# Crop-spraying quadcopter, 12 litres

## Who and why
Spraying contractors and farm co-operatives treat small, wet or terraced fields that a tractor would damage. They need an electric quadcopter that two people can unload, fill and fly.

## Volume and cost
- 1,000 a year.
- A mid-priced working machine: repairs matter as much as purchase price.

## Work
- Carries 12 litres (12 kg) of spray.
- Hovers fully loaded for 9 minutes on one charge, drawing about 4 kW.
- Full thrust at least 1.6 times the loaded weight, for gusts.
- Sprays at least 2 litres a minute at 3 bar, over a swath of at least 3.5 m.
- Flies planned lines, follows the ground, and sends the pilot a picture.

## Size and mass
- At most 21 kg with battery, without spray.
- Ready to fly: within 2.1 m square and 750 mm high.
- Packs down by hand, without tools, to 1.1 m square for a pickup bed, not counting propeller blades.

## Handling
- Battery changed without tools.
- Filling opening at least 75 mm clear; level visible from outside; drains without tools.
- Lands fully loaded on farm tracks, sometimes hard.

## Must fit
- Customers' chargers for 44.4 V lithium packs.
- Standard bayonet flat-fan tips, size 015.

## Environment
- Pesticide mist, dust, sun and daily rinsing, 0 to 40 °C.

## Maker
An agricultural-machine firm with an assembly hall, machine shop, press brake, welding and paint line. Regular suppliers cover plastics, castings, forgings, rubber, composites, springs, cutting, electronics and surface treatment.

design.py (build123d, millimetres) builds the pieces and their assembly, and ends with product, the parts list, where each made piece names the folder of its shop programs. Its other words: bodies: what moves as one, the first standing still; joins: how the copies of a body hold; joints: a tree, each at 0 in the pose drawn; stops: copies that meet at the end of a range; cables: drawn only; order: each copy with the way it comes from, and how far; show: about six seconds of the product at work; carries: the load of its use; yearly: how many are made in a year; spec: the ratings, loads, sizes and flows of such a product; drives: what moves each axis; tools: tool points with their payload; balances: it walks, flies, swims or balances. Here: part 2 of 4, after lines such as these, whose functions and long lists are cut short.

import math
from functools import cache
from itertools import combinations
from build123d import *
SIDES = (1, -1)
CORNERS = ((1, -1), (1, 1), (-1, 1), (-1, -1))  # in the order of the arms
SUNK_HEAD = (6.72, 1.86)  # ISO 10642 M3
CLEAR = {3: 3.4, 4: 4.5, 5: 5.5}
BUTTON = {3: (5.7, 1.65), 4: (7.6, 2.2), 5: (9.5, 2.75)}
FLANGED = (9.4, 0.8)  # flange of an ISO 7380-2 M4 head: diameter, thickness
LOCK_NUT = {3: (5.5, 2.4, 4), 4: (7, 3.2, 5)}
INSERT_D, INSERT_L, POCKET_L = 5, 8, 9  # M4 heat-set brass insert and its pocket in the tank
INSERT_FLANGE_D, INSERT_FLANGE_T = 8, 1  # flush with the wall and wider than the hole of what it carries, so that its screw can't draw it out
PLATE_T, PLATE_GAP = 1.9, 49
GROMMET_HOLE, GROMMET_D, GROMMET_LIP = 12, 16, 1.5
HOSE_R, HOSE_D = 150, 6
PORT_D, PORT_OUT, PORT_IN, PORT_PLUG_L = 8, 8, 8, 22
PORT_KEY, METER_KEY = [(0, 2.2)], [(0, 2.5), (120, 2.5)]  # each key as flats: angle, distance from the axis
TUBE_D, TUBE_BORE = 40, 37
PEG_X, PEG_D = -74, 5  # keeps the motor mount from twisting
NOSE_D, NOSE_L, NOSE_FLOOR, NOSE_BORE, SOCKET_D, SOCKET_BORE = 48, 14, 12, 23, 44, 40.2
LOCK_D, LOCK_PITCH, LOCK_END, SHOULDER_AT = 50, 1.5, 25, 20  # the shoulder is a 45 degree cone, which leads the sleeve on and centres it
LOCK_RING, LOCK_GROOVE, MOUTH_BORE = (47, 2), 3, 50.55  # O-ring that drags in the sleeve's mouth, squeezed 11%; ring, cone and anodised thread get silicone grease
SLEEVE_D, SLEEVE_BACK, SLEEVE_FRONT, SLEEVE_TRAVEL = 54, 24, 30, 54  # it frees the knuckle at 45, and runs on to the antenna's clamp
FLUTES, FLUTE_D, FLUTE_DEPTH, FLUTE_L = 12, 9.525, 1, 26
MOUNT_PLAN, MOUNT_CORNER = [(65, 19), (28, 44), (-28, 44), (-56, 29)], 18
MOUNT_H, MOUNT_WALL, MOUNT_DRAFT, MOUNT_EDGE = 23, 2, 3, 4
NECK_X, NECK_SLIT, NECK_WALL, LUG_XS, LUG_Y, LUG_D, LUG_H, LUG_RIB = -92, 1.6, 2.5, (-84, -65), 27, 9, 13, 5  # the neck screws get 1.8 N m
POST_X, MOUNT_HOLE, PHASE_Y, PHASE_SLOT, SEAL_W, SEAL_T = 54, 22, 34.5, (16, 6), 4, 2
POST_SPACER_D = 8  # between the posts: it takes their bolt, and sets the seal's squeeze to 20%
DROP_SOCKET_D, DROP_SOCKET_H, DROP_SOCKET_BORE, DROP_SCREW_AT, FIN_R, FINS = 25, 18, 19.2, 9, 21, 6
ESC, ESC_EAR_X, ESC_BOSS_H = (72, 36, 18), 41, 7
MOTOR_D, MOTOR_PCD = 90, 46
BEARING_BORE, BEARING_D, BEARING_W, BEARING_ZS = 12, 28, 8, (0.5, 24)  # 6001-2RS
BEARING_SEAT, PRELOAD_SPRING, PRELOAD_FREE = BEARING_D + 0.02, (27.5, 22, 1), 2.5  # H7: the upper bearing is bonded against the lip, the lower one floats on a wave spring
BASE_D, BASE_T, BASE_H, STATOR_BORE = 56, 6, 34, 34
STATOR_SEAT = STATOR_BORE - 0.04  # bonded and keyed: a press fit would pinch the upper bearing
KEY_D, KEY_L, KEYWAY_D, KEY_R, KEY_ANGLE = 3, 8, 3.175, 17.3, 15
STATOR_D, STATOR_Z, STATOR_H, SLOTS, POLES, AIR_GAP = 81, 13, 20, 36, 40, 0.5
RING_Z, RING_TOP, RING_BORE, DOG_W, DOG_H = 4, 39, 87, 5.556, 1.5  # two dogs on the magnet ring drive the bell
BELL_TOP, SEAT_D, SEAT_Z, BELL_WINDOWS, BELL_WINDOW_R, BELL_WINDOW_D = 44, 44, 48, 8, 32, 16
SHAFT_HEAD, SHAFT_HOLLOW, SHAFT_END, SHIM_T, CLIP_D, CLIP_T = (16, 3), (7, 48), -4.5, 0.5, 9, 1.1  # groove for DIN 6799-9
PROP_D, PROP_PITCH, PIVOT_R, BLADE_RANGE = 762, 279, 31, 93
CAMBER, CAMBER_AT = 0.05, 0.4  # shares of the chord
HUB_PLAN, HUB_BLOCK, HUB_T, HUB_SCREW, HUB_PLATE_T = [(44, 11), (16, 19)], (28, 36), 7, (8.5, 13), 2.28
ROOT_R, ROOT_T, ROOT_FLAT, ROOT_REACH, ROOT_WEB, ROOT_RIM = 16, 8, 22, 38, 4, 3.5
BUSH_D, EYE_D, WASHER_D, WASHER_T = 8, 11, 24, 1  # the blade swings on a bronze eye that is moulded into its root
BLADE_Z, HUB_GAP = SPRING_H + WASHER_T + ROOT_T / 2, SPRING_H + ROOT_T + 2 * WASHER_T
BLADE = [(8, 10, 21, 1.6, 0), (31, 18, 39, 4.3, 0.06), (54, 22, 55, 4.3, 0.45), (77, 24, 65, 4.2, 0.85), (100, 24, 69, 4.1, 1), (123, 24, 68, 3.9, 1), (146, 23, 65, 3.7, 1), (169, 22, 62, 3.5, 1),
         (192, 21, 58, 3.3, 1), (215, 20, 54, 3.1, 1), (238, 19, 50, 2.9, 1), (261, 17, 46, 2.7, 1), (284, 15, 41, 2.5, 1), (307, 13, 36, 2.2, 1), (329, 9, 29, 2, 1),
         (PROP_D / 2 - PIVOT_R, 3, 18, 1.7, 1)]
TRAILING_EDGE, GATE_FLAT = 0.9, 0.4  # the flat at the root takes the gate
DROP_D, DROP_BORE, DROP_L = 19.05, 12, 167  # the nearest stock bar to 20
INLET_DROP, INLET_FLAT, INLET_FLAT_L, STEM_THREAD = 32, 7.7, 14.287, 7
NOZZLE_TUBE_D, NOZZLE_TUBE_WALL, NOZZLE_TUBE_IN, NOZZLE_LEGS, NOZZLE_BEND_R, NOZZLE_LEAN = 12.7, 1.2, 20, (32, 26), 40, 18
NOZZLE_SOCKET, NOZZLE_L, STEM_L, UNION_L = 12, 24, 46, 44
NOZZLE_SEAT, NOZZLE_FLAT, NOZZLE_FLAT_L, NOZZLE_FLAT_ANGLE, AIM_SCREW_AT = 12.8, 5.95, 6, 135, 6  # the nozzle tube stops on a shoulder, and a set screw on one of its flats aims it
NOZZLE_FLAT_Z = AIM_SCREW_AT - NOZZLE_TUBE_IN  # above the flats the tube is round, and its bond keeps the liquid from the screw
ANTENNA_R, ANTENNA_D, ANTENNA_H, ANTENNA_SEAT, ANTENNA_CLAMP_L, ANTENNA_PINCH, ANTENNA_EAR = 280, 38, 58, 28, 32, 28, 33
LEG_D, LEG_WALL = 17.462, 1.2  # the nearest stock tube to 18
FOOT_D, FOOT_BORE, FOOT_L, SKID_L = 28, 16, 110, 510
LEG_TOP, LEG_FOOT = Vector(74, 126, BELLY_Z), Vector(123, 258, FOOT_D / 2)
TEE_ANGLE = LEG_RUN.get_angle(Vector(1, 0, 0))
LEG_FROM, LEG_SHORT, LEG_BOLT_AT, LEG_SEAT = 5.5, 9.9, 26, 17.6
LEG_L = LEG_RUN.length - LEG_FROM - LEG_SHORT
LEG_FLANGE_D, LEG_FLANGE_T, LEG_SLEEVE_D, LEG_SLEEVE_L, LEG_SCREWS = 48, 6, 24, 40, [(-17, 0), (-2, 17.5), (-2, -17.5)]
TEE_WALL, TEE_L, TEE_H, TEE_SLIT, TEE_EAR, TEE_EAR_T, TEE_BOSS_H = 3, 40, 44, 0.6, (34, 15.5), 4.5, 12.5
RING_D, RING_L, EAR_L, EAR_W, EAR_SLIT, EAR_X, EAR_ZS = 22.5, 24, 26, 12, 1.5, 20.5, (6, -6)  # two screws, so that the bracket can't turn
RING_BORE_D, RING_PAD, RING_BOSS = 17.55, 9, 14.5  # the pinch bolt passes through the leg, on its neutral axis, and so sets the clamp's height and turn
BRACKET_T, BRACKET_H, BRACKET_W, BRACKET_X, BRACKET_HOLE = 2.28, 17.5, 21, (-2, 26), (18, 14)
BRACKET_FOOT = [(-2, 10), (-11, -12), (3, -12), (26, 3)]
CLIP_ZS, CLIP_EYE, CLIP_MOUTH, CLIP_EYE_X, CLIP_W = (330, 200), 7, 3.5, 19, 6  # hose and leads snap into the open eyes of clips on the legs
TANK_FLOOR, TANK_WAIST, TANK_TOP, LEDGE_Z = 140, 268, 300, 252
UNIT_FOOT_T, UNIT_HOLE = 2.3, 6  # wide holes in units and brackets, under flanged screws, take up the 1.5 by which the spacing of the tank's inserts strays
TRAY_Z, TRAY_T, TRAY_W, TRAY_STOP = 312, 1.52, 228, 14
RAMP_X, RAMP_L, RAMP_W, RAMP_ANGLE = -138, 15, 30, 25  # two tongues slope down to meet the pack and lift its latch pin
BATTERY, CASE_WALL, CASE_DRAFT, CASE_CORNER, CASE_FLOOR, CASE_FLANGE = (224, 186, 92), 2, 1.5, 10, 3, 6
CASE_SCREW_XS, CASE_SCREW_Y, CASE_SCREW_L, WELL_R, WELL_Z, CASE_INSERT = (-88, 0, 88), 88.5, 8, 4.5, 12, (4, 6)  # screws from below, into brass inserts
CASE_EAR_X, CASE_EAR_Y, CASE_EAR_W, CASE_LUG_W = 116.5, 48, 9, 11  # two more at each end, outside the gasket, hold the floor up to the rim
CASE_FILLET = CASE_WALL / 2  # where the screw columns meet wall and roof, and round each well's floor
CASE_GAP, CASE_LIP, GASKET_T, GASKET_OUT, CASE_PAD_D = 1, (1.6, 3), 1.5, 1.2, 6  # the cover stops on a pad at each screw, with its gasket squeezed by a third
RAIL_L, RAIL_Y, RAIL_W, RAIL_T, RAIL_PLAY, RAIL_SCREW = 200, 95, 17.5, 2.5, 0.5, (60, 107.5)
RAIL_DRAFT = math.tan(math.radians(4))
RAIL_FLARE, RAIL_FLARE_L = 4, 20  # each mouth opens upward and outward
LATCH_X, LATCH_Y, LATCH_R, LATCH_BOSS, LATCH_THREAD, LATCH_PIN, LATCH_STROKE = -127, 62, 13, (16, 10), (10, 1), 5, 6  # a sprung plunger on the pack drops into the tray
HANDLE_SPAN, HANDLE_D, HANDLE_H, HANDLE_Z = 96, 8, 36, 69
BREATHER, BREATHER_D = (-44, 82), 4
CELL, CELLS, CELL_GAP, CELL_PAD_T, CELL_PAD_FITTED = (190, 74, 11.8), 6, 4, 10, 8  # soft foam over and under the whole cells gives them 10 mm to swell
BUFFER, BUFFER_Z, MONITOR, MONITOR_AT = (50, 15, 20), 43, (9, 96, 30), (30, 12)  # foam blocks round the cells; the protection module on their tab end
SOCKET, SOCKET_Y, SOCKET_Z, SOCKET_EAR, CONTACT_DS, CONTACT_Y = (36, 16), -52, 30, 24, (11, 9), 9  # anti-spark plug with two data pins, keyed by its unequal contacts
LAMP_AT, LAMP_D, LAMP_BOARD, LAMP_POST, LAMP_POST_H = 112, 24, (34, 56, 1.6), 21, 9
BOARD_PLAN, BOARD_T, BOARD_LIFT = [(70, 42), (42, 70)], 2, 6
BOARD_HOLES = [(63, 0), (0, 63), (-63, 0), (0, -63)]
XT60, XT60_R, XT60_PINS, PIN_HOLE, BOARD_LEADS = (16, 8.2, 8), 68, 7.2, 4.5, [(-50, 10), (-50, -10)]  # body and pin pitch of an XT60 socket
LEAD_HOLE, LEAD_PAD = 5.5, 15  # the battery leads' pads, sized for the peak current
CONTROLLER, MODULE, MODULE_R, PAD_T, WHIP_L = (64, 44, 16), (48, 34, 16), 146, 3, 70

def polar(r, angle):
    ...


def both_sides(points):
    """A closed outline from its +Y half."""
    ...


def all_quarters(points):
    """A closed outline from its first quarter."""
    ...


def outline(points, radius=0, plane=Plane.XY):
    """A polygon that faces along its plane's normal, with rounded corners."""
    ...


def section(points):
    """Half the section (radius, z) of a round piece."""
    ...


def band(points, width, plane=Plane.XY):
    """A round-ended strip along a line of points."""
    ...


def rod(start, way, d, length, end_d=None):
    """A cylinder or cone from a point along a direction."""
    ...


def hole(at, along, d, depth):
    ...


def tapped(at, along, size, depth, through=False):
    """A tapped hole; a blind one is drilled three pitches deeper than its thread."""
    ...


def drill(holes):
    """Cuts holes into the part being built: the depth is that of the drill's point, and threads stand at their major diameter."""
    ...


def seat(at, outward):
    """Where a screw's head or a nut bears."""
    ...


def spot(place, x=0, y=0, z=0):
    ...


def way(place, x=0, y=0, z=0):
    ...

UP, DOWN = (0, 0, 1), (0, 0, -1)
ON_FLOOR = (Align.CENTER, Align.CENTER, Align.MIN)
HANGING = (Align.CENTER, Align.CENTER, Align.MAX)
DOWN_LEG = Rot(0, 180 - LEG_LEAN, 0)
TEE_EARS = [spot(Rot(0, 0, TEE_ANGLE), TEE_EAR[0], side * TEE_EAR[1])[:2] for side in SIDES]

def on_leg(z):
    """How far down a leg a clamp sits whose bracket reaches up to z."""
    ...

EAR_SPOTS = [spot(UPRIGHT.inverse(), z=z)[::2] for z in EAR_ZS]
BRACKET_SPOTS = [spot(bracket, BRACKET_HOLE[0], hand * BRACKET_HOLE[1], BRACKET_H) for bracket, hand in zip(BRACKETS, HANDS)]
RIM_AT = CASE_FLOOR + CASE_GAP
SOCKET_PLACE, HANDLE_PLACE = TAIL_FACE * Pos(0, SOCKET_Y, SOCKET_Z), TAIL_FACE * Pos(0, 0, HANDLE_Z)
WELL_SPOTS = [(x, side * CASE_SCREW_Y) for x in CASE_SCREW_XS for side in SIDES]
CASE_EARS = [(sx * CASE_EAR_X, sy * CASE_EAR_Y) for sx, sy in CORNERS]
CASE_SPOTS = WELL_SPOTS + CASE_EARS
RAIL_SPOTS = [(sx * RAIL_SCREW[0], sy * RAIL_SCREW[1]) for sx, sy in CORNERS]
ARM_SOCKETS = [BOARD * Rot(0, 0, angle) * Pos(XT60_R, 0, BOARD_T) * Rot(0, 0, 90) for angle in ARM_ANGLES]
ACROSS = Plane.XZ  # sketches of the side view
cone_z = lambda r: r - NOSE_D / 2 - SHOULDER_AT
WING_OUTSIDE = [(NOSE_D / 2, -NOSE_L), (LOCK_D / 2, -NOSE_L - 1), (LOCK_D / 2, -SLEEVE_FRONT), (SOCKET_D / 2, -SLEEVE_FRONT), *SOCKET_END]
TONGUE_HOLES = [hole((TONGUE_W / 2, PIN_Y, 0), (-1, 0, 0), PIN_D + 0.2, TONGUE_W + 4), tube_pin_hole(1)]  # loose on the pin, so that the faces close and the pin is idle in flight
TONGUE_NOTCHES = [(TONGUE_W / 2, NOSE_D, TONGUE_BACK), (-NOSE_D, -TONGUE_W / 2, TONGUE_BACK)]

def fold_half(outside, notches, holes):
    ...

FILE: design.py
def make_fold_tongue():
    with BuildPart() as tongue:
        add(fold_half(WING_OUTSIDE, TONGUE_NOTCHES, TONGUE_HOLES))
        add(ring(SLEEVE_D, LOCK_RING[0], LOCK_GROOVE, -LOCK_END - LOCK_GROOVE), mode=Mode.SUBTRACT)  # also the thread's run-out
    return tongue.part


FLUTE_R = SLEEVE_D / 2 - FLUTE_DEPTH + FLUTE_D / 2
SLEEVE_BORE, SLEEVE_THREAD = NOSE_D + 0.4, (NOSE_L - 1, LOCK_END - 0.5)
SLEEVE_MOUTH = [(MOUTH_BORE / 2 + 0.55, SLEEVE_FRONT), (MOUTH_BORE / 2, SLEEVE_FRONT - 1.5), (MOUTH_BORE / 2, SLEEVE_THREAD[1])]
SLEEVE_SHOULDER = [*[(r, cone_z(r)) for r in (SLEEVE_BORE / 2, SOCKET_D / 2 + 0.15)], (SOCKET_D / 2 + 0.15, -SLEEVE_BACK)]


def make_lock_sleeve():
    """Its shoulder bears behind the fork's nose, and its thread draws the tongue home. Seated, its mouth is flush with the tongue's step."""
    threaded = [(LOCK_D / 2, SLEEVE_THREAD[1]), (LOCK_D / 2, SLEEVE_THREAD[0]), (SLEEVE_BORE / 2, SLEEVE_THREAD[0])]
    outside = [(SLEEVE_D / 2 - 1, -SLEEVE_BACK), (SLEEVE_D / 2, 1 - SLEEVE_BACK), (SLEEVE_D / 2, SLEEVE_FRONT - 0.5), (SLEEVE_D / 2 - 0.5, SLEEVE_FRONT)]
    with BuildPart() as sleeve:
        revolve(section(SLEEVE_MOUTH + threaded + SLEEVE_SHOULDER + outside), Axis.Z)
        with Locations((0, 0, -SLEEVE_BACK)), PolarLocations(FLUTE_R, FLUTES):
            Cylinder(FLUTE_D / 2, FLUTE_L, align=ON_FLOOR, mode=Mode.SUBTRACT)
    return sleeve.part


def antenna_clamp_profile():
    with BuildSketch() as profile:
        Circle(TUBE_D / 2 + 2.5)
        Rectangle(20, ANTENNA_SEAT, align=(Align.CENTER, Align.MIN))
        Rectangle(10, ANTENNA_EAR, align=(Align.CENTER, Align.MAX))
        fillet(profile.vertices().filter_by(lambda v: v.Y != 0), 1.5)
        Circle(TUBE_D / 2, mode=Mode.SUBTRACT)
    return profile.sketch


ANTENNA_CLAMP_HOLES = [tapped((0, ANTENNA_SEAT, 0), (0, -1, 0), 6, ANTENNA_SEAT - TUBE_D / 2, through=True), hole((5, -ANTENNA_PINCH, 0), (-1, 0, 0), CLEAR[4], 13)]


def make_antenna_clamp():
    with BuildPart() as clamp:
        extrude(antenna_clamp_profile(), ANTENNA_CLAMP_L / 2, both=True)
        drill(ANTENNA_CLAMP_HOLES)
        Box(EAR_SLIT, TUBE_D, ANTENNA_CLAMP_L, align=(Align.CENTER, Align.MAX, Align.CENTER), mode=Mode.SUBTRACT)
    return clamp.part


# ======== Motor mount. Both shells are built with the tube's axis at z = 0 and the crown toward +Z
MOUNT_SCREWS = [(x, side * LUG_Y) for x in LUG_XS for side in SIDES]
MOTOR_SCREWS = [polar(MOTOR_PCD / 2, angle) for angle in range(45, 360, 90)]
MOUNT_ROOM = MOUNT_H - MOUNT_WALL
UPPER_MOUNT_HOLES = ([tapped((x, y, NECK_SLIT / 2), UP, 4, LUG_H, through=True) for x, y in MOUNT_SCREWS] + [tapped((POST_X, 0, NECK_SLIT / 2), UP, 4, 10)]
                     + [hole((x, y, MOUNT_H), DOWN, CLEAR[4], MOUNT_WALL + 2) for x, y in MOTOR_SCREWS])
LOWER_MOUNT_HOLES = ([hole((x, y, LUG_H), DOWN, CLEAR[4], LUG_H + 2) for x, y in MOUNT_SCREWS] + [hole((POST_X, 0, MOUNT_H), DOWN, CLEAR[4], MOUNT_H + 2)]
                     + [tapped((side * ESC_EAR_X, 0, MOUNT_ROOM - ESC_BOSS_H), UP, 3, ESC_BOSS_H + MOUNT_WALL, through=True) for side in SIDES]
                     + [hole((DROP_SOCKET_D / 2 + 0.4, 0, MOUNT_H + DROP_SCREW_AT), (-1, 0, 0), CLEAR[4], 7)]
                     + [hole((0, side * PHASE_Y, MOUNT_H), DOWN, 3, MOUNT_WALL + 2) for side in SIDES])  # the last two drain it


@cache
def mount_body(wall=0):
    """A shell's outside, or with a wall the room inside it."""
    with BuildPart() as body:
        with BuildSketch():
            add(outline(both_sides(MOUNT_PLAN), MOUNT_CORNER))
            if wall:
                offset(amount=-wall)
        extrude(amount=MOUNT_H - wall, taper=MOUNT_DRAFT)
        fillet(body.edges().group_by(Axis.Z)[-1], MOUNT_EDGE - wall)
    return body.part


@cache
def mount_shell():
    rear = MOUNT_PLAN[-1][0]
    with BuildPart() as shell:
        with BuildPart():  # the neck that clamps the tube
            revolve(outline([(NECK_X, 0), (NECK_X, TUBE_D / 2), (NECK_X + 1, TUBE_D / 2 + NECK_WALL), (rear + 8, TUBE_D / 2 + NECK_WALL), (rear + 8, 0)]), Axis.X)
            web = [(LUG_XS[0] - 6, LUG_Y + 5.5), (LUG_XS[1] + 6, LUG_Y + 5.5), (rear + 6, LUG_Y)]
            extrude(outline(both_sides(web[::-1]), 4, Plane.XY.offset(NECK_SLIT / 2)), 3, taper=MOUNT_DRAFT)
            with Locations(*[(x, y, NECK_SLIT / 2) for x, y in MOUNT_SCREWS]):
                Cone(LUG_D / 2 + 0.5, LUG_D / 2, LUG_H - NECK_SLIT / 2, align=ON_FLOOR)
            for x in LUG_XS:  # ribs tie the lugs to the neck, which then works as a band in tension
                extrude(band([(x, -LUG_Y), (x, LUG_Y)], LUG_RIB + 1, Plane.XY.offset(NECK_SLIT / 2)), LUG_H - NECK_SLIT / 2, taper=2)
        add(mount_body())
        add(mount_body(MOUNT_WALL), mode=Mode.SUBTRACT)
        add(rod((2 * NECK_X, 0, 0), (1, 0, 0), TUBE_D, rear + 10 - 2 * NECK_X), mode=Mode.SUBTRACT)
        add(rod((POST_X, 0, 0), UP, LUG_D - 1, MOUNT_ROOM, LUG_D + 1))
        add(rod((POST_X, 0, 0), UP, 3.1, 11, 2.3), mode=Mode.SUBTRACT)  # cored for the drill
        split(bisect_by=Plane.XY.offset(NECK_SLIT / 2))
    return shell.part


def make_mount_seal():
    """Keeps spray from between the shells' rims. The mount is not watertight: its controller is potted, and it drains"""
    with BuildPart() as seal:
        with BuildSketch():
            add(outline(both_sides(MOUNT_PLAN), MOUNT_CORNER))
            add(offset(outline(both_sides(MOUNT_PLAN), MOUNT_CORNER), -SEAL_W, mode=Mode.PRIVATE), mode=Mode.SUBTRACT)
            Rectangle(-NECK_X, TUBE_D + 0.4, align=(Align.MAX, Align.CENTER), mode=Mode.SUBTRACT)
            add(band([(POST_X, 0), (POST_X + 3, 0)], 14))
            with Locations((POST_X, 0)):
                Circle(POST_SPACER_D / 2, mode=Mode.SUBTRACT)
        extrude(amount=SEAL_T)
    return seal.part


@cache
def upper_mount_casting():
    with BuildPart() as mount:
        add(mount_shell())
        add(rod((PEG_X, 0, TUBE_D / 2 + 0.2), DOWN, PEG_D, 2, PEG_D - 0.6))
        revolve(section([(BASE_D / 2 + 0.1, MOUNT_H), (BASE_D / 2 + 2.5, MOUNT_H), (BASE_D / 2 + 2.3, MOUNT_H + 1.5), (BASE_D / 2 + 0.4, MOUNT_H + 1.5)]), Axis.Z)  # centres the motor
        with BuildSketch(Plane.XY.offset(MOUNT_ROOM)):
            Circle(MOUNT_HOLE / 2)
            with Locations((0, PHASE_Y)):
                SlotOverall(*PHASE_SLOT)
        extrude(amount=MOUNT_WALL, taper=-MOUNT_DRAFT, mode=Mode.SUBTRACT)
    return mount.part


@cache
def lower_mount_casting():
    with BuildPart() as mount:
        add(mount_shell())
        add([rod((side * ESC_EAR_X, 0, MOUNT_ROOM), DOWN, 7.4, ESC_BOSS_H, 6.6) for side in SIDES])
        with Locations((0, 0, MOUNT_H)):
            Cone(DROP_SOCKET_D / 2 + 0.5, DROP_SOCKET_D / 2, DROP_SOCKET_H, align=ON_FLOOR)
        for angle in range(0, 180, 360 // FINS):
            with BuildSketch(Plane.XY.offset(MOUNT_H)):
                SlotOverall(2 * FIN_R, 2.8, rotation=angle + 30)
            extrude(amount=DROP_SOCKET_H - 5, taper=2)
        with Locations((0, 0, MOUNT_H)):
            Cone(DROP_SOCKET_BORE / 2 - 0.7, DROP_SOCKET_BORE / 2 - 0.2, DROP_SOCKET_H, align=ON_FLOOR, mode=Mode.SUBTRACT)
    return mount.part


def make_upper_mount():
    with BuildPart() as mount:
        add(upper_mount_casting())
        drill(UPPER_MOUNT_HOLES)
    return mount.part


def make_lower_mount():
    with BuildPart() as mount:
        add(lower_mount_casting())
        add(rod((0, 0, MOUNT_H), UP, DROP_SOCKET_BORE, DROP_SOCKET_H), mode=Mode.SUBTRACT)
        drill(LOWER_MOUNT_HOLES)
    return mount.part


# ======== Motor
BEARING_TOP = BEARING_ZS[1] + BEARING_W
BASE_OUTSIDE = [(STATOR_SEAT / 2 - 0.5, BASE_H), (STATOR_SEAT / 2, BASE_H - 0.5), (STATOR_SEAT / 2, STATOR_Z), (STATOR_BORE / 2 + 2, STATOR_Z), (STATOR_BORE / 2 + 2, BASE_T), (BASE_D / 2, BASE_T)]
BASE_INSIDE = [(BEARING_SEAT / 2 + 0.4, 0), (BEARING_SEAT / 2, 0.4), (BEARING_SEAT / 2, BEARING_TOP), (BEARING_D / 2 - 2, BEARING_TOP), (BEARING_D / 2 - 2, BASE_H)]
BASE_HOLES = [tapped((x, y, 0), UP, 4, BASE_T, through=True) for x, y in MOTOR_SCREWS]
KEY_AT = (*polar(KEY_R, KEY_ANGLE), STATOR_Z + STATOR_H - KEY_L)


def make_motor_base():
    with BuildPart() as base:
        revolve(section([*BASE_OUTSIDE, (BASE_D / 2, 0.5), (BASE_D / 2 - 0.5, 0), *BASE_INSIDE]), Axis.Z)
        add(rod(KEY_AT, UP, KEYWAY_D, BASE_H), mode=Mode.SUBTRACT)
        drill(BASE_HOLES)
    return base.part


BEARING_GAP_Z = BEARING_ZS[0] + BEARING_W
INNER_SPACER = (15.5, BEARING_BORE + 0.2, BEARING_ZS[1] - BEARING_GAP_Z)  # backs the upper inner ring while the shaft is pressed in
BEARING_SPACER = (BEARING_D - 0.1, BEARING_D - 4, INNER_SPACER[2] - PRELOAD_SPRING[2])


def make_bearing_spacer(size=BEARING_SPACER):
    d, bore, length = size
    with BuildPart() as spacer:
        Cylinder(d / 2, length, align=ON_FLOOR)
        chamfer(spacer.edges().filter_by(GeomType.CIRCLE), 0.3)
        Cylinder(bore / 2, length, align=ON_FLOOR, mode=Mode.SUBTRACT)
    return spacer.part


def make_inner_spacer():
    return make_bearing_spacer(INNER_SPACER)


BELL_BORE, BELL_NOSE_R, BELL_HUB_R, BELL_HUB_Z, BELL_WEB_Z, BELL_SKIRT_R, BELL_SKIRT_Z = BEARING_BORE - 0.03, 8.3, 20, 39.5, 41.5, 41.5, 35.5
BELL_UPPER = [(SEAT_D / 2 - 0.5, SEAT_Z), (SEAT_D / 2, SEAT_Z - 0.5), (SEAT_D / 2, BELL_TOP), (MOTOR_D / 2 - 2.5, BELL_TOP), (MOTOR_D / 2, BELL_TOP - 2.5)]
BELL_RIM = [(RING_BORE / 2 - 0.5, BELL_SKIRT_Z), (RING_BORE / 2 - 0.02, BELL_SKIRT_Z + 0.5), (RING_BORE / 2 - 0.02, RING_TOP), (MOTOR_D / 2, RING_TOP)]
BELL_LOWER = [(BELL_NOSE_R, BEARING_TOP), (BELL_NOSE_R, BELL_HUB_Z), (BELL_HUB_R, BELL_HUB_Z), (BELL_HUB_R, BELL_WEB_Z), (BELL_SKIRT_R, BELL_WEB_Z), (BELL_SKIRT_R, BELL_SKIRT_Z)]
HUB_SCREWS = [(sx * HUB_SCREW[0], sy * HUB_SCREW[1]) for sx, sy in CORNERS]
BELL_HOLES = [tapped((x, y, SEAT_Z), DOWN, 4, SEAT_Z - BELL_HUB_Z, through=True) for x, y in HUB_SCREWS]


def make_motor_bell():
    with BuildPart() as bell:
        revolve(section([(BELL_BORE / 2, SEAT_Z), *BELL_UPPER, *BELL_RIM[::-1], *BELL_LOWER[::-1], (BELL_BORE / 2, BEARING_TOP)]), Axis.Z)
        with Locations((0, 0, BELL_WEB_Z)), PolarLocations(BELL_WINDOW_R, BELL_WINDOWS):
            Cylinder(BELL_WINDOW_D / 2, SEAT_Z - BELL_WEB_Z, align=ON_FLOOR, mode=Mode.SUBTRACT)
        with Locations((0, 0, RING_TOP + DOG_H)), PolarLocations(RING_BORE / 2, 2):
            Box(6, DOG_W, RING_TOP + DOG_H - BELL_SKIRT_Z, align=HANGING, mode=Mode.SUBTRACT)
        drill(BELL_HOLES)
    return bell.part


CLIP_Z = BEARING_ZS[0] - SHIM_T - CLIP_T
SHAFT = [(BEARING_BORE / 2 - 0.5, SHAFT_END), (BEARING_BORE / 2, SHAFT_END + 0.5), (BEARING_BORE / 2, SEAT_Z), (SHAFT_HEAD[0] / 2, SEAT_Z),
         (SHAFT_HEAD[0] / 2, SEAT_Z + SHAFT_HEAD[1] - 0.5), (SHAFT_HEAD[0] / 2 - 0.5, SEAT_Z + SHAFT_HEAD[1])]


def make_motor_shaft():
    with BuildPart() as shaft:
        revolve(section([(0, SHAFT_END), *SHAFT, (0, SHAFT[-1][1])]), Axis.Z)
        add(ring(BEARING_D, CLIP_D, CLIP_T + 0.05, CLIP_Z), mode=Mode.SUBTRACT)
        drill([hole((0, 0, SHAFT[-1][1]), DOWN, *SHAFT_HOLLOW)])
    return shaft.part


def make_stator():
    """Bought wound: laminations on a spoked carrier, one coil on each tooth."""
    tip, yoke = STATOR_D / 2, 29
    with BuildPart() as stator:
        with BuildSketch(Plane.XY.offset(STATOR_Z)):
            Circle(tip)
            with PolarLocations(yoke, SLOTS, start_angle=180 / SLOTS):
                Rectangle(tip, 1.2, align=(Align.MIN, Align.CENTER), mode=Mode.SUBTRACT)
            Circle(STATOR_BORE / 2, mode=Mode.SUBTRACT)
            with PolarLocations(23, 12):
                Circle(3.5, mode=Mode.SUBTRACT)
            with Locations(KEY_AT[:2]):
                Circle(KEY_D / 2 + 0.03, mode=Mode.SUBTRACT)
        extrude(amount=STATOR_H)
        with BuildSketch(Plane.XY.offset(STATOR_Z - 3)), PolarLocations(yoke + 5, SLOTS):
            Rectangle(9, 3.8)
        extrude(amount=STATOR_H + 6)
    return stator.part


def make_magnet_ring():
    """Bought: a steel ring with its magnets bonded in."""
    face = STATOR_D / 2 + AIR_GAP
    with BuildPart() as magnets:
        with BuildSketch(Plane.XY.offset(STATOR_Z)), PolarLocations(face, POLES):
            Rectangle(RING_BORE / 2 - face + 0.3, 5.5, align=(Align.MIN, Align.CENTER))
        extrude(amount=STATOR_H)
        add(ring(MOTOR_D, RING_BORE, RING_TOP - RING_Z, RING_Z))
        with BuildSketch(Plane.XY.offset(RING_TOP)):
            Circle(MOTOR_D / 2)
            Circle(RING_BORE / 2, mode=Mode.SUBTRACT)
            Rectangle(2 * MOTOR_D, DOG_W - 0.2, mode=Mode.INTERSECT)
        extrude(amount=DOG_H - 0.2)
    return magnets.part


# ======== Propeller
HUB_PILOT = SHAFT_HEAD[0] + 0.1
HUB_HOLES = [hole((x, y, HUB_T + HUB_GAP), DOWN, CLEAR[4], HUB_T + HUB_GAP + 2) for x, y in HUB_SCREWS] + [tapped((side * PIVOT_R, 0, HUB_T), DOWN, 5, HUB_T, through=True) for side in SIDES]


def hub_outline():
    return outline(all_quarters(HUB_PLAN), 8)


def hub_block():
    """Its corners stop the folded blades."""
    with BuildSketch() as block:
        RectangleRounded(*HUB_BLOCK, 1)
    return block.sketch


def make_hub():
    with BuildPart() as hub:
        extrude(hub_outline(), HUB_T)
        extrude(hub_block(), HUB_T + HUB_GAP)
        Cylinder(HUB_PILOT / 2, HUB_T + HUB_GAP, align=ON_FLOOR, mode=Mode.SUBTRACT)
        drill(HUB_HOLES)
    return hub.part


def make_hub_plate():
    with BuildPart() as cover:
        with BuildSketch():
            add(hub_outline())
            with Locations(*HUB_SCREWS):
                Circle(CLEAR[4] / 2, mode=Mode.SUBTRACT)
            with Locations(*[(side * PIVOT_R, 0) for side in SIDES]):
                Circle(5.2 / 2, mode=Mode.SUBTRACT)
        extrude(amount=HUB_PLATE_T)
    return cover.part


BUSH = (BUSH_D - 0.1, 5.1, HUB_GAP)  # the screw clamps on it, and the wave spring sets the blade's friction


def make_blade_bush():
    d, bore, length = BUSH
    with BuildPart() as bush:
        Cylinder(d / 2, length, align=ON_FLOOR)
        chamfer(bush.edges().filter_by(GeomType.CIRCLE), 0.3)
        Cylinder(bore / 2, length, align=ON_FLOOR, mode=Mode.SUBTRACT)
    return bush.part


def blade_station(x, share):
    """The plane of a station: its X runs along the chord toward the leading edge."""
    angle = share * math.degrees(math.atan(PROP_PITCH / (2 * math.pi * (x + PIVOT_R))))
    return Plane((x, 0, 0), (0, *polar(1, angle)), (1, 0, 0))


CHORD_STEPS = (0.02, 0.08, 0.2, 0.4, 0.6, 0.8, 1)


def camber_line(lead, chord, share, t):
    """NACA four-digit, at the share t of the chord."""
    run = CAMBER_AT if t < CAMBER_AT else 1 - CAMBER_AT
    return lead - t * chord, share * CAMBER * chord * (1 - ((t - CAMBER_AT) / run) ** 2)


def aerofoil(x, lead, chord, thick, share):
    half = lambda t: 5 * (0.2969 * t ** 0.5 - 0.126 * t - 0.3516 * t ** 2 + 0.2843 * t ** 3 - 0.1036 * t ** 4) * thick + t * TRAILING_EDGE / 2
    side = lambda up: [Vector(camber_line(lead, chord, share, t)) + Vector(0, up * half(t)) for t in CHORD_STEPS]
    with BuildSketch(blade_station(x, share)) as foil:
        with BuildLine():
            skin = Spline(*side(1)[::-1], (lead, 0), *side(-1))
            Line(skin @ 1, skin @ 0)
        make_face()
    return foil.sketch


@cache
def make_blade_ccw():
    with BuildPart() as blade:
        loft([aerofoil(*station) for station in BLADE])
        with BuildSketch() as root:
            Circle(ROOT_R)
            Rectangle(ROOT_REACH, 2 * ROOT_R, align=(Align.MIN, Align.CENTER))
            split(bisect_by=Plane.YZ.offset(GATE_FLAT - ROOT_R))
            fillet(root.vertices().group_by(Axis.X)[-1], 1.5)
        extrude(amount=ROOT_WEB / 2, both=True, taper=1.5)
        with BuildPart():  # rim and boss stand on the web, and the rim runs out into the blade as two ribs
            with BuildSketch():
                add(root.sketch)
                Circle(ROOT_R - ROOT_RIM, mode=Mode.SUBTRACT)
                Rectangle(ROOT_REACH, 2 * (ROOT_R - ROOT_RIM), align=(Align.MIN, Align.CENTER), mode=Mode.SUBTRACT)
                Circle(EYE_D / 2 + 3)
            extrude(amount=ROOT_T / 2, both=True, taper=1.5)
            ramp = [(-ROOT_REACH, ROOT_T), (2 * ROOT_FLAT - ROOT_REACH, ROOT_T - ROOT_WEB / 2), (ROOT_REACH, ROOT_WEB / 2)]
            extrude(outline(both_sides(ramp[::-1]), plane=ACROSS), 2 * ROOT_R, both=True, mode=Mode.INTERSECT)
        Cylinder(EYE_D / 2, ROOT_T, mode=Mode.SUBTRACT)
    return blade.part


def make_blade_eye():
    return ring(EYE_D, BUSH_D, ROOT_T, -ROOT_T / 2)


def make_blade_cw():
    with BuildPart() as blade:
        add(mirror(make_blade_ccw(), Plane.XZ, mode=Mode.PRIVATE))
    return blade.part


# ======== Drop tube
DROP_WAY = hole((0, 0, -DROP_L), UP, DROP_BORE, DROP_L - INLET_DROP)  # its point breaks into the inlet
DROP_HOLES = [tapped((-INLET_FLAT, 0, -INLET_DROP), (1, 0, 0), 6, STEM_THREAD + 1), tapped((-DROP_D / 2, 0, -DROP_SCREW_AT), (1, 0, 0), 4, DROP_D, through=True),
              tapped((-DROP_D / 2, 0, AIM_SCREW_AT - DROP_L), (1, 0, 0), 3, (DROP_D - NOZZLE_SEAT) / 2, through=True)]


def make_drop_tube():
    """Solid at its top, which takes the inlet's thread and the screw that holds it in the mount."""
    with BuildPart() as tube:
        Cylinder(DROP_D / 2, DROP_L, align=HANGING)
        chamfer(tube.edges().filter_by(GeomType.CIRCLE), 0.5)
        with Locations((-INLET_FLAT, 0, -INLET_DROP)):  # a flat for the stem's sealing ring
            Box(DROP_D, DROP_D, INLET_FLAT_L, align=(Align.MAX, Align.CENTER, Align.CENTER), mode=Mode.SUBTRACT)
        add(rod((0, 0, -DROP_L), UP, NOZZLE_SEAT, NOZZLE_TUBE_IN), mode=Mode.SUBTRACT)
        drill([DROP_WAY, *DROP_HOLES])
    return tube.part


def make_nozzle_tube():
    with BuildPart() as tube:
        with BuildLine(Plane.XZ):
            Line((0, 0), (0, -NOZZLE_LEGS[0]))
            bend = JernArc((0, -NOZZLE_LEGS[0]), (0, -1), NOZZLE_BEND_R, NOZZLE_LEAN)
            PolarLine(bend @ 1, NOZZLE_LEGS[1], NOZZLE_LEAN - 90)
        with BuildSketch():
            Circle(NOZZLE_TUBE_D / 2)
            Circle(NOZZLE_TUBE_D / 2 - NOZZLE_TUBE_WALL, mode=Mode.SUBTRACT)
        sweep()
        for side in SIDES:  # two flats: the set screw bears on one or the other, depending on the arm
            with Locations(Rot(0, 0, side * NOZZLE_FLAT_ANGLE) * Pos(NOZZLE_FLAT, 0, NOZZLE_FLAT_Z)):
                Box(NOZZLE_TUBE_WALL, NOZZLE_TUBE_D / 2, NOZZLE_FLAT_L, align=(Align.MIN, Align.CENTER, Align.CENTER), mode=Mode.SUBTRACT)
    return tube.part


# ======== Landing gear
LEG_HOLES = [hole((0, LEG_D / 2, at - LEG_FROM), (0, -1, 0), 4.2, LEG_D + 2) for at in (LEG_BOLT_AT, on_leg(TRAY_Z), on_leg(LEDGE_Z))]
SKID_HOLES = [hole((LEG_D / 2, 0, side * LEG_FOOT.X), (-1, 0, 0), 3.2, LEG_D + 2) for side in SIDES]
FLANGE_FACE = DOWN_LEG.inverse()
LEG_SOCKET_HOLES = ([hole((0, LEG_SLEEVE_D / 2, LEG_BOLT_AT), (0, -1, 0), 4.2, LEG_SLEEVE_D + 2)]
                    + [tapped(spot(FLANGE_FACE, x, y), way(FLANGE_FACE, z=-1), 4, LEG_FLANGE_T, through=True) for x, y in LEG_SCREWS])


def make_leg():
    with BuildPart() as leg:
        add(ring(LEG_D, LEG_D - 2 * LEG_WALL, LEG_L))
        drill(LEG_HOLES)
    return leg.part


def make_skid():
    with BuildPart() as skid:
        add(ring(LEG_D, LEG_D - 2 * LEG_WALL, SKID_L, -SKID_L / 2))
        drill(SKID_HOLES)
    return skid.part


def make_foam_foot():
    return ring(FOOT_D, FOOT_BORE, FOOT_L)


def leg_socket_casting():
    """Z runs down the leg; the flange lies aslant."""
    with BuildPart() as socket:
        Cone(LEG_FLANGE_D / 2 + 1, LEG_FLANGE_D / 2 - 1, LEG_SLEEVE_L)
        split(bisect_by=Plane(FLANGE_FACE).offset(-LEG_FLANGE_T))
        add(rod((0, 0, 0), UP, LEG_SLEEVE_D + 1, LEG_SLEEVE_L, LEG_SLEEVE_D - 1))
        split(bisect_by=Plane(FLANGE_FACE), keep=Keep.BOTTOM)
        split(bisect_by=Plane(FLANGE_FACE * Pos(0, LEG_FLANGE_D / 2 - 0.6, 0) * Rot(89, 0, 0)))  # a flat for the gate
        add(rod((0, 0, LEG_FROM), UP, LEG_SEAT - 1.6, LEG_SLEEVE_L - LEG_FROM, LEG_SEAT - 0.4), mode=Mode.SUBTRACT)
    return socket.part


def make_leg_socket():
    with BuildPart() as socket:
        add(leg_socket_casting())
        add(rod((0, 0, LEG_FROM), UP, LEG_SEAT, LEG_SLEEVE_L), mode=Mode.SUBTRACT)
        drill(LEG_SOCKET_HOLES)
    return socket.part


@cache
def make_tee_a():
    """Half of the tee: the skid lies along X, the leg in the XY plane."""
    inner, outer = LEG_D / 2, LEG_D / 2 + TEE_WALL
    up_leg = Rot(0, 0, TEE_ANGLE)
    with BuildPart() as tee:
        revolve(outline([(-TEE_L / 2, 0), (TEE_L / 2, 0), (TEE_L / 2, inner + 1), (TEE_L / 2 - 1.5, outer), (1.5 - TEE_L / 2, outer), (-TEE_L / 2, inner + 1)]), Axis.X)
        add(up_leg * Solid.revolve(outline([(0, 0), (TEE_H, 0), (TEE_H, inner), (TEE_H - 1.5, outer - 0.3), (0, outer - 0.3)]).face(), 360, Axis.X))
        split(bisect_by=Plane.XY.offset(TEE_SLIT / 2))
        extrude(band(TEE_EARS, 10, Plane.XY.offset(TEE_SLIT / 2)), TEE_EAR_T - TEE_SLIT / 2, taper=2)
        add(rod((0, 0, inner), UP, 8.5, TEE_BOSS_H - inner, 8))
        add([rod((-TEE_L, 0, 0), (1, 0, 0), LEG_D, 2 * TEE_L), rod((0, 0, 0), way(up_leg, x=1), LEG_D, 2 * TEE_H)], mode=Mode.SUBTRACT)
        with Locations((0, 0), *TEE_EARS):
            Cone(CLEAR[3] / 2 - 0.1, CLEAR[3] / 2 + 0.2, TEE_BOSS_H, align=ON_FLOOR, mode=Mode.SUBTRACT)
    return tee.part

def make_tee_b():
    with BuildPart() as tee:
        add(mirror(make_tee_a(), Plane.XY, mode=Mode.PRIVATE))
    return tee.part


def leg_clamp_profile():
    with BuildSketch() as profile:
        Circle(RING_D / 2)
        Rectangle(EAR_L, EAR_W, align=(Align.MIN, Align.CENTER))
        with Locations((0, -RING_D / 2 - 0.2)):
            Rectangle(RING_PAD, RING_D / 2 + 0.2 + RING_BOSS, align=(Align.CENTER, Align.MIN))
        fillet(profile.vertices().filter_by(lambda v: v.X > RING_PAD or v.Y > RING_D / 2), 1)
        Circle(RING_BORE_D / 2, mode=Mode.SUBTRACT)
    return profile.sketch


PINCH_SEAT = -RING_D / 2 - 0.2
LEG_CLAMP_HOLES = [*[tapped((EAR_X, -EAR_W / 2, z), (0, 1, 0), 4, EAR_W, through=True) for z in EAR_ZS],
                   hole((0, PINCH_SEAT, 0), (0, 1, 0), 4.2, 6), tapped((0, RING_BOSS, 0), (0, -1, 0), 4, RING_BOSS - RING_BORE_D / 2, through=True)]


def make_leg_clamp():
    """Slit opposite its ear, which is solid, so that the bracket can be screwed on at the bench."""
    with BuildPart() as clamp:
        extrude(leg_clamp_profile(), RING_L / 2, both=True)
        drill(LEG_CLAMP_HOLES)
        Box(RING_D, EAR_SLIT, RING_L, align=(Align.MAX, Align.CENTER, Align.CENTER), mode=Mode.SUBTRACT)
    return clamp.part


def bracket_side(top):
    """The bracket's upright with its two bolt holes, reaching up to top."""
    with BuildSketch() as side:
        add(outline([(BRACKET_X[0], top), *BRACKET_FOOT, (BRACKET_X[1], top)]))
        fillet(side.vertices().filter_by(lambda v: v.Y < BRACKET_FOOT[0][1] - 1), 5)
        with Locations(*EAR_SPOTS):
            Circle(CLEAR[4] / 2, mode=Mode.SUBTRACT)
    return side.sketch


def make_bracket_left():
    """Its origin lies between the screws on the clamp's ear; X points inboard."""
    (x0, x1), low = BRACKET_X, BRACKET_H - 2 * BRACKET_T - 0.5
    with BuildPart() as bracket:
        with BuildSketch(Plane.YZ.offset(x0)) as angle:
            Polygon((0, low), (BRACKET_T, low), (BRACKET_T, BRACKET_H - BRACKET_T), (BRACKET_W, BRACKET_H - BRACKET_T), (BRACKET_W, BRACKET_H), (0, BRACKET_H), align=None)
            for corner, radius in (((0, BRACKET_H), 2 * BRACKET_T), ((BRACKET_T, BRACKET_H - BRACKET_T), BRACKET_T)):
                fillet(angle.vertices().sort_by_distance(corner)[0], radius)
        extrude(amount=x1 - x0)
        fillet(bracket.edges().filter_by(Axis.Z).group_by(Axis.Y)[-1], 5)
        extrude(ACROSS * bracket_side(low), BRACKET_T, dir=(0, 1, 0))
        add(rod((*BRACKET_HOLE, BRACKET_H), DOWN, UNIT_HOLE, BRACKET_T), mode=Mode.SUBTRACT)
    return bracket.part


def make_bracket_right():
    with BuildPart() as bracket:
        add(mirror(make_bracket_left(), Plane.XZ, mode=Mode.PRIVATE))
    return bracket.part


# ======== Battery and its tray
TRAY_FRONT, STOP_W = BATTERY[0] / 2 + 2 * TRAY_T, 80
TRAY_SPOTS = [p[:2] for p in BRACKET_SPOTS[4:]]


def tray_flat(front, rear):
    """The tray as cut, with its stop reaching to x = front and its tongues to x = rear."""
    with BuildSketch() as flat:
        RectangleRounded(BATTERY[0] - 8, TRAY_W, 6)
        with Locations(*[(x, y - math.copysign(10, y)) for x, y in TRAY_SPOTS]):
            RectangleRounded(22, 36, 8)
        with GridLocations(1, 2 * LATCH_Y, 1, 2):
            Rectangle(-rear, RAMP_W, align=(Align.MAX, Align.CENTER))
        Rectangle(front, STOP_W, align=(Align.MIN, Align.CENTER))
        with GridLocations(100, 98, 2, 2):
            RectangleRounded(76, 70, 12, mode=Mode.SUBTRACT)
        for d, spots in ((CLEAR[4], TRAY_SPOTS), (CLEAR[3], RAIL_SPOTS), (LATCH_PIN + 0.6, [(LATCH_X, LATCH_Y)])):
            with Locations(*spots):
                Circle(d / 2, mode=Mode.SUBTRACT)
    return flat.sketch


def make_battery_tray():
    start = TRAY_FRONT - 2 * TRAY_T
    with BuildPart() as tray:
        extrude(tray_flat(start, RAMP_X), TRAY_T)
        for side in SIDES:
            end = Plane((RAMP_X, side * LATCH_Y, TRAY_T / 2), (0, 1, 0), (-1, 0, 0)) * Face.make_rect(RAMP_W, TRAY_T)
            bend = Axis((RAMP_X, 0, -TRAY_T), (0, -1, 0))
            revolve(end, bend, RAMP_ANGLE)
            extrude(end.rotate(bend, RAMP_ANGLE), RAMP_L)
        with BuildSketch(ACROSS) as stop:
            Polygon((start - 1, 0), (TRAY_FRONT, 0), (TRAY_FRONT, TRAY_STOP), (TRAY_FRONT - TRAY_T, TRAY_STOP), (TRAY_FRONT - TRAY_T, TRAY_T), (start - 1, TRAY_T), align=None)
            for corner, radius in (((TRAY_FRONT, 0), 2 * TRAY_T), ((TRAY_FRONT - TRAY_T, TRAY_T), TRAY_T)):
                fillet(stop.vertices().sort_by_distance(corner)[0], radius)
        extrude(amount=STOP_W / 2, both=True)
    return tray.part


RAIL_GROOVE = BATTERY[1] / 2 + CASE_FLANGE + RAIL_PLAY
RAIL_STATIONS = [(-RAIL_L / 2, RAIL_FLARE), (RAIL_FLARE_L - RAIL_L / 2, 0), (RAIL_L / 2 - RAIL_FLARE_L, 0), (RAIL_L / 2, RAIL_FLARE)]


def rail_groove(flare):
    """The groove's section, from the lip's edge to the foot."""
    high = CASE_FLOOR + RAIL_PLAY + flare
    return [(RAIL_Y + flare, high), (RAIL_GROOVE + flare, high), (RAIL_GROOVE + flare + RAIL_DRAFT * high, 0)]


def rail_section(x, flare):
    (lip, high), (wall, _), _ = groove = rail_groove(flare)
    back = [(RAIL_Y + RAIL_W, 0), (RAIL_Y + RAIL_W, RAIL_T), (wall + RAIL_T + RAIL_DRAFT * high, RAIL_T), (wall + RAIL_T, high + RAIL_T), (lip, high + RAIL_T)]
    return outline(groove + back, plane=Plane.YZ.offset(x))


def make_battery_rail():
    with BuildPart() as rail:
        loft([rail_section(*station) for station in RAIL_STATIONS], ruled=True)
        add([rod((side * RAIL_SCREW[0], RAIL_SCREW[1], 0), UP, CLEAR[3], RAIL_T) for side in SIDES], mode=Mode.SUBTRACT)
    return rail.part


def case_plan(inset, z):
    with BuildSketch(Plane.XY.offset(z)) as plan:
        RectangleRounded(BATTERY[0] - 2 * inset, BATTERY[1] - 2 * inset, CASE_CORNER - inset)
    return plan.sketch


def inside_rim(gap, z):
    """What lies so far inside the cover's rim and screw columns."""
    with BuildSketch(Plane.XY.offset(z)) as plan:
        add(case_plan(CASE_WALL + gap, 0))
        for x, y in WELL_SPOTS:
            add(band([(x, y), (x, 2 * y)], 2 * (WELL_R + CASE_WALL + gap)), mode=Mode.SUBTRACT)
        if gap < CASE_FILLET:
            rows = plan.vertices().filter_by(lambda v: abs(v.X) < BATTERY[0] / 2 - CASE_CORNER - 1).group_by(Axis.Y)
            fillet(rows[0] + rows[-1], CASE_FILLET - gap)
    return plan.sketch


LATCH_HOLES = [hole((LATCH_X, LATCH_Y, LATCH_BOSS[1]), DOWN, LATCH_THREAD[0] - LATCH_THREAD[1], LATCH_BOSS[1] + 6) | {"tap": LATCH_THREAD[0], "pitch": LATCH_THREAD[1], "tap_depth": LATCH_BOSS[1] + 2}]


def countersinks():
    return [rod((x, y, 0), UP, SUNK_HEAD[0] + 0.4, SUNK_HEAD[1], CLEAR[3]) for x, y in CASE_SPOTS]


@cache
def battery_base_moulding():
    with BuildPart() as base:
        with BuildSketch():
            RectangleRounded(BATTERY[0], BATTERY[1] + 2 * CASE_FLANGE, CASE_CORNER)
            add(band([(LATCH_X, LATCH_Y), (0, LATCH_Y)], 2 * LATCH_R))
            for x, y in CASE_EARS:
                add(band([(x, y), (x / 2, y)], CASE_LUG_W))
            with Locations(BREATHER):
                Circle(BREATHER_D / 2, mode=Mode.SUBTRACT)
        extrude(amount=CASE_FLOOR)
        extrude(inside_rim(0.3, CASE_FLOOR), CASE_LIP[1])  # the lip that centres the cover
        extrude(inside_rim(0.3 + CASE_LIP[0], CASE_FLOOR), CASE_LIP[1], mode=Mode.SUBTRACT)
        add([rod((x, y, CASE_FLOOR), UP, CASE_PAD_D, CASE_GAP) for x, y in CASE_SPOTS])
        add(rod((LATCH_X, LATCH_Y, CASE_FLOOR), UP, LATCH_BOSS[0] + 0.4, LATCH_BOSS[1] - CASE_FLOOR, LATCH_BOSS[0]))
        add([*countersinks(), *[rod((x, y, 0), UP, CLEAR[3], RIM_AT) for x, y in CASE_SPOTS], rod((LATCH_X, LATCH_Y, 0), UP, 8.3, LATCH_BOSS[1], 8.7)], mode=Mode.SUBTRACT)
    return base.part


def make_battery_base():
    with BuildPart() as base:
        add(battery_base_moulding())
        drill(LATCH_HOLES)
    return base.part


def make_case_gasket():
    with BuildPart() as gasket:
        with BuildSketch():
            add(case_plan(-GASKET_OUT, 0))
            add(inside_rim(0.3, 0), mode=Mode.SUBTRACT)
            for x, y in WELL_SPOTS:
                add(band([(x, y), (x, 2 * y)], CASE_PAD_D + 0.4), mode=Mode.SUBTRACT)
        extrude(amount=GASKET_T)
    return gasket.part


@cache
def case_body(wall=0):
    """The cover's outside, or with a wall the room inside it. The wall steps in over each screw."""
    with BuildPart() as body:
        extrude(case_plan(wall, RIM_AT), BATTERY[2] - RIM_AT - wall, taper=CASE_DRAFT)
        fillet(body.edges().group_by(Axis.Z)[-1], 5 - wall)
        with BuildPart(mode=Mode.PRIVATE) as wells:
            for x, y in WELL_SPOTS:
                extrude(band([(x, y), (x, 2 * y)], 2 * (WELL_R + wall), Plane.XY.offset(RIM_AT if wall else WELL_Z)), BATTERY[2], taper=-1)
            if not wall:
                fillet(wells.edges().group_by(Axis.Z)[0], CASE_FILLET)
        add(wells.part, mode=Mode.SUBTRACT)
        if wall:
            fillet(body.edges(Select.NEW).filter_by(lambda edge: edge.center().Z > WELL_Z), CASE_FILLET)
    return body.part


SOCKET_SEATS = [SOCKET_PLACE * seat((0, side * SOCKET_EAR, 0), (-1, 0, 0)) for side in SIDES]
HANDLE_SEATS = [HANDLE_PLACE * seat((CASE_WALL, side * HANDLE_SPAN / 2, 0), (1, 0, 0)) for side in SIDES]


def tail_openings():
    """The socket's window, and the holes for its screws and the handle's."""
    start, reach = -BATTERY[0] / 2 - 30, 38
    with BuildPart() as cutter:
        with BuildSketch(Plane.YZ.offset(start)):
            with Locations(spot(SOCKET_PLACE)[1:]):
                SlotOverall(SOCKET[0] + 0.4, SOCKET[1] + 0.4)
            for places, size in ((SOCKET_SEATS, 3), (HANDLE_SEATS, 4)):
                with Locations(*[spot(place)[1:] for place in places]):
                    Circle(CLEAR[size] / 2)
        extrude(amount=reach)
    return cutter.part


def insert_pockets():
    return [rod((x, y, RIM_AT), UP, CASE_INSERT[0], CASE_INSERT[1]) for x, y in CASE_SPOTS]


def make_battery_cover():
    with BuildPart() as cover:
        add(case_body())
        for x, y in CASE_EARS:
            extrude(band([(x, y), (x / 2, y)], CASE_EAR_W, Plane.XY.offset(RIM_AT)), WELL_Z - RIM_AT, taper=CASE_DRAFT)
        add([case_body(CASE_WALL), tail_openings(), *insert_pockets()], mode=Mode.SUBTRACT)
    return cover.part


def make_cell_pad():
    return pad(CELL[0], 2 * CELL[1] + CELL_GAP, CELL_PAD_T)


def make_cell_buffer():
    with BuildPart() as foam:
        Box(*BUFFER)
    return foam.part


# ======== Boards and pads
def pad(length, width, thick):
    with BuildPart() as foam:
        with BuildSketch():
            RectangleRounded(length, width, 3)
        extrude(amount=thick)
    return foam.part


def make_damping_pad():
    return pad(*MODULE[:2], PAD_T)


def make_power_board():
    with BuildPart() as board:
        extrude(outline(all_quarters(BOARD_PLAN)), BOARD_T)
        with Locations(*BOARD_HOLES):
            Cylinder(1.6, BOARD_T, align=ON_FLOOR, mode=Mode.SUBTRACT)
        with Locations(*[spot(place, side * XT60_PINS / 2)[:2] for place in ARM_SOCKETS for side in SIDES]):
            Cylinder(PIN_HOLE / 2, BOARD_T, align=ON_FLOOR, mode=Mode.SUBTRACT)
        with Locations(*BOARD_LEADS):
            Cylinder(LEAD_HOLE / 2, BOARD_T, align=ON_FLOOR, mode=Mode.SUBTRACT)
    return board.part


def make_lamp_board():
    with BuildPart() as board:
        Box(*LAMP_BOARD, align=ON_FLOOR)
        with Locations(*[(0, side * LAMP_POST) for side in SIDES]):
            Cylinder(1.6, LAMP_BOARD[2], align=ON_FLOOR, mode=Mode.SUBTRACT)
    return board.part


# ======== Bought units, modelled to their outside sizes
def ring(d, bore, length, z=0):
    with BuildPart() as part:
        with BuildSketch(Plane.XY.offset(z)):
            Circle(d / 2)
            Circle(bore / 2, mode=Mode.SUBTRACT)
        extrude(amount=length)
    return part.part


def turned(points):
    with BuildPart() as part:
        revolve(section(points), Axis.Z)
    return part.part


def cased(size, radius=3, z=0):
    with BuildPart() as case:
        with BuildSketch(Plane.XY.offset(z)):
            RectangleRounded(*size[:2], radius)
        extrude(amount=size[2])
    return case.part


def ears(span, width, z, thick, d):
    """A mounting strap along X with a hole at each end."""
    with BuildPart() as strap:
        with BuildSketch(Plane.XY.offset(z)):
            SlotCenterToCenter(2 * span, width)
            with GridLocations(2 * span, 1, 2, 1):
                Circle(d / 2, mode=Mode.SUBTRACT)
        extrude(amount=thick)
    return strap.part


@cache
def screw(d, length, kind="button"):
    head_d, head_h = {"button": BUTTON.get(d), "cap": (1.5 * d + 1, d), "pan": (5.5, 2.4)}[kind]
    crown = [(head_d / 2, head_h), (0, head_h)] if kind == "cap" else [(head_d / 2, 0.2 * head_h), (0.42 * head_d, 0.6 * head_h), (0.26 * head_d, head_h), (0, head_h)]
    tip = [(0.3, -length), (d / 2, 0.8 * d - length)] if kind == "pan" else [(0.39 * d, -length), (d / 2, 0.12 * d - length)]
    with BuildPart() as part:
        revolve(section([(0, -length), *tip, (d / 2, 0), (head_d / 2, 0), *crown]), Axis.Z)
        with BuildSketch(Plane.XY.offset(head_h)):
            RegularPolygon(0.36 * d, 6)
        extrude(amount=-0.55 * head_h, mode=Mode.SUBTRACT)
    return part.part


def flanged_screw(length):
    with BuildPart() as part:
        add(screw(4, length))
        Cylinder(FLANGED[0] / 2, FLANGED[1], align=ON_FLOOR)
    return part.part


def make_tank_insert():
    with BuildPart() as insert:
        add(ring(INSERT_D, 4, INSERT_L, -INSERT_L))
        add(ring(INSERT_FLANGE_D, 4, INSERT_FLANGE_T, -INSERT_FLANGE_T))
    return insert.part


def sunk_screw(length):
    """M3; its origin is the middle of its top face."""
    with BuildPart() as part:
        revolve(section([(0, -length), (1.2, -length), (1.5, 0.3 - length), (1.5, -SUNK_HEAD[1]), (SUNK_HEAD[0] / 2, 0), (0, 0)]), Axis.Z)
        with BuildSketch():
            RegularPolygon(1.15, 6)
        extrude(amount=-1.3, mode=Mode.SUBTRACT)
    return part.part


def set_screw(d, length):
    with BuildPart() as part:
        revolve(section([(0, -length), (0.38 * d, -length), (d / 2, 0.12 * d - length), (d / 2, 0), (0, 0)]), Axis.Z)
        with BuildSketch():
            RegularPolygon(0.29 * d, 6)
        extrude(amount=-d / 2, mode=Mode.SUBTRACT)
    return part.part


def hexagon(flats, height, z=0, bore=0):
    with BuildPart() as part:
        with BuildSketch(Plane.XY.offset(z)):
            RegularPolygon(flats / 2, 6, major_radius=False)
            if bore:
                Circle(bore / 2, mode=Mode.SUBTRACT)
        extrude(amount=height)
    return part.part


@cache
def lock_nut(d):
    flats, hexagon_h, height = LOCK_NUT[d]
    with BuildPart() as nut:
        add(hexagon(flats, hexagon_h))
        Cylinder(0.45 * flats, height, align=ON_FLOOR)
        Cylinder(d / 2, height, align=ON_FLOOR, mode=Mode.SUBTRACT)
    return nut.part


def make_shaft_clip():
    with BuildPart() as clip:
        with BuildSketch():
            Circle(9.25)
            Circle(CLIP_D / 2, mode=Mode.SUBTRACT)
            Rectangle(10, 0.85 * CLIP_D, align=(Align.MIN, Align.CENTER), mode=Mode.SUBTRACT)
        extrude(amount=CLIP_T)
    return clip.part


def dowel(d, length):
    return turned([(0, 0), (0.4 * d, 0), (d / 2, 0.1 * d), (d / 2, length - 0.1 * d), (0.4 * d, length), (0, length)])


def make_fold_liner():
    """A flanged bush that keeps hose and leads off the knuckle's edges."""
    r = NOSE_BORE / 2 - 0.05
    return turned([(r - 1, -0.6), (r - 0.5, -0.1), (r, -0.1), (r, -NOSE_FLOOR), (r + 2, -NOSE_FLOOR), (r + 2, -NOSE_FLOOR - 1.5), (r - 1, -NOSE_FLOOR - 1.5)])


def make_lock_ring():
    with BuildPart() as o_ring:
        Torus(sum(LOCK_RING) / 2, LOCK_RING[1] / 2)
    return o_ring.part


def make_grommet(bore=HOSE_D, lower_lip=GROMMET_HOLE + 2.5):
    neck, under, over, top = GROMMET_HOLE / 2, lower_lip / 2, GROMMET_D / 2, PLATE_T + GROMMET_LIP
    return turned([(bore / 2, -GROMMET_LIP), (under, -GROMMET_LIP), (under, 0), (neck, 0), (neck, PLATE_T), (over, PLATE_T), (over, top), (bore / 2, top)])


def make_hose_clip():
    with BuildPart() as clip:
        with BuildSketch():
            Rectangle(2 * CLIP_EYE_X, 3)
            for grow, mode in ((2, Mode.ADD), (0, Mode.SUBTRACT)):
                Circle(LEG_D / 2 - 0.02 + grow, mode=mode)
                with GridLocations(2 * CLIP_EYE_X, 1, 2, 1):
                    Circle(CLIP_EYE / 2 + grow, mode=mode)
            with PolarLocations(CLIP_EYE_X, 2):
                Rectangle(CLIP_EYE, CLIP_MOUTH, align=(Align.MIN, Align.CENTER), mode=Mode.SUBTRACT)
        extrude(amount=CLIP_W / 2, both=True)
    return clip.part


def make_port_socket(flats=PORT_KEY):
    """Its flange lies under the plate; the key in its bore lets the plug in one way only."""
    with BuildPart() as socket:
        add([hexagon(12, 2.5, -2.5), rod((0, 0, -PORT_OUT), UP, PORT_D, PORT_OUT + PORT_IN)])
        add(port_key(flats, 0), mode=Mode.SUBTRACT)
    return socket.part


def port_key(flats, grow):
    with BuildPart() as key:
        with BuildSketch(Plane.XY.offset(-PORT_OUT)):
            Circle(2.8 + grow)
            for angle, distance in flats:
                split(bisect_by=Plane.YZ.rotated((0, 0, angle)).offset(-distance - grow))
        extrude(amount=6)
    return key.part


def make_port_plug(flats=PORT_KEY):
    end = -PORT_OUT - PORT_PLUG_L
    with BuildPart() as plug:
        revolve(section([(0, end), (2.8, end), (4.5, end + 8), (4.5, -PORT_OUT - 7), (5.5, -PORT_OUT - 7), (5.5, -PORT_OUT), (0, -PORT_OUT)]), Axis.Z)
        add(port_key(flats, 0.02))
    return plug.part


def make_phase_grommet():
    length, width = PHASE_SLOT
    with BuildPart() as grommet:
        for grow, z, height in ((0, 0, MOUNT_WALL), (1.6, -1, 1), (1.6, MOUNT_WALL, 1)):
            with BuildSketch(Plane.XY.offset(z)):
                SlotOverall(length + grow, width + grow)
                SlotOverall(length - 1.4, width - 1.4, mode=Mode.SUBTRACT)
            extrude(amount=height)
    return grommet.part


def make_speed_controller():
    with BuildPart() as unit:
        add(cased((*ESC[:2], ESC[2] - 6)))
        add(ears(ESC_EAR_X, 8, ESC_BOSS_H, 2, CLEAR[3]))
        add([rod((-ESC[0] / 2 + 4, y, ESC[2] - 5), (1, 0, 0), 10, 22) for y in (-11, 0, 11)])  # capacitors
    return unit.part


def make_antenna():
    r = ANTENNA_D / 2
    return turned([(0, -6), (3, -6), (3, 0), (r - 3, 0), (r, 4), (r - 1, ANTENNA_H - 4), (r - 2.5, ANTENNA_H - 1), (r - 5, ANTENNA_H), (0, ANTENNA_H)])


def make_hose_stem():
    return turned([(1.6, -STEM_THREAD), (3, -STEM_THREAD), (3, 0), (5.5, 0), (5.5, 6), (HOSE_D / 2, 6), (HOSE_D / 2, STEM_L), (1.6, STEM_L)])


def make_hose_union():
    r, end = HOSE_D / 2, UNION_L
    return turned([(r, 0), (6.5, 0), (6.5, 3), (7.5, 3), (7.5, 17), (6, 19), (6, end - 19), (7.5, end - 17), (7.5, end - 3), (6.5, end - 3), (6.5, end), (r, end),
                   (r, end - 16), (2, end - 16), (2, 16), (r, 16)])


def bayonet_lugs(z, play=0):
    """The two lugs that hold the cap on the body"""
    return rod((0, -9.5 - play, z - 4.5), (0, 1, 0), 3 + play, 19 + 2 * play)
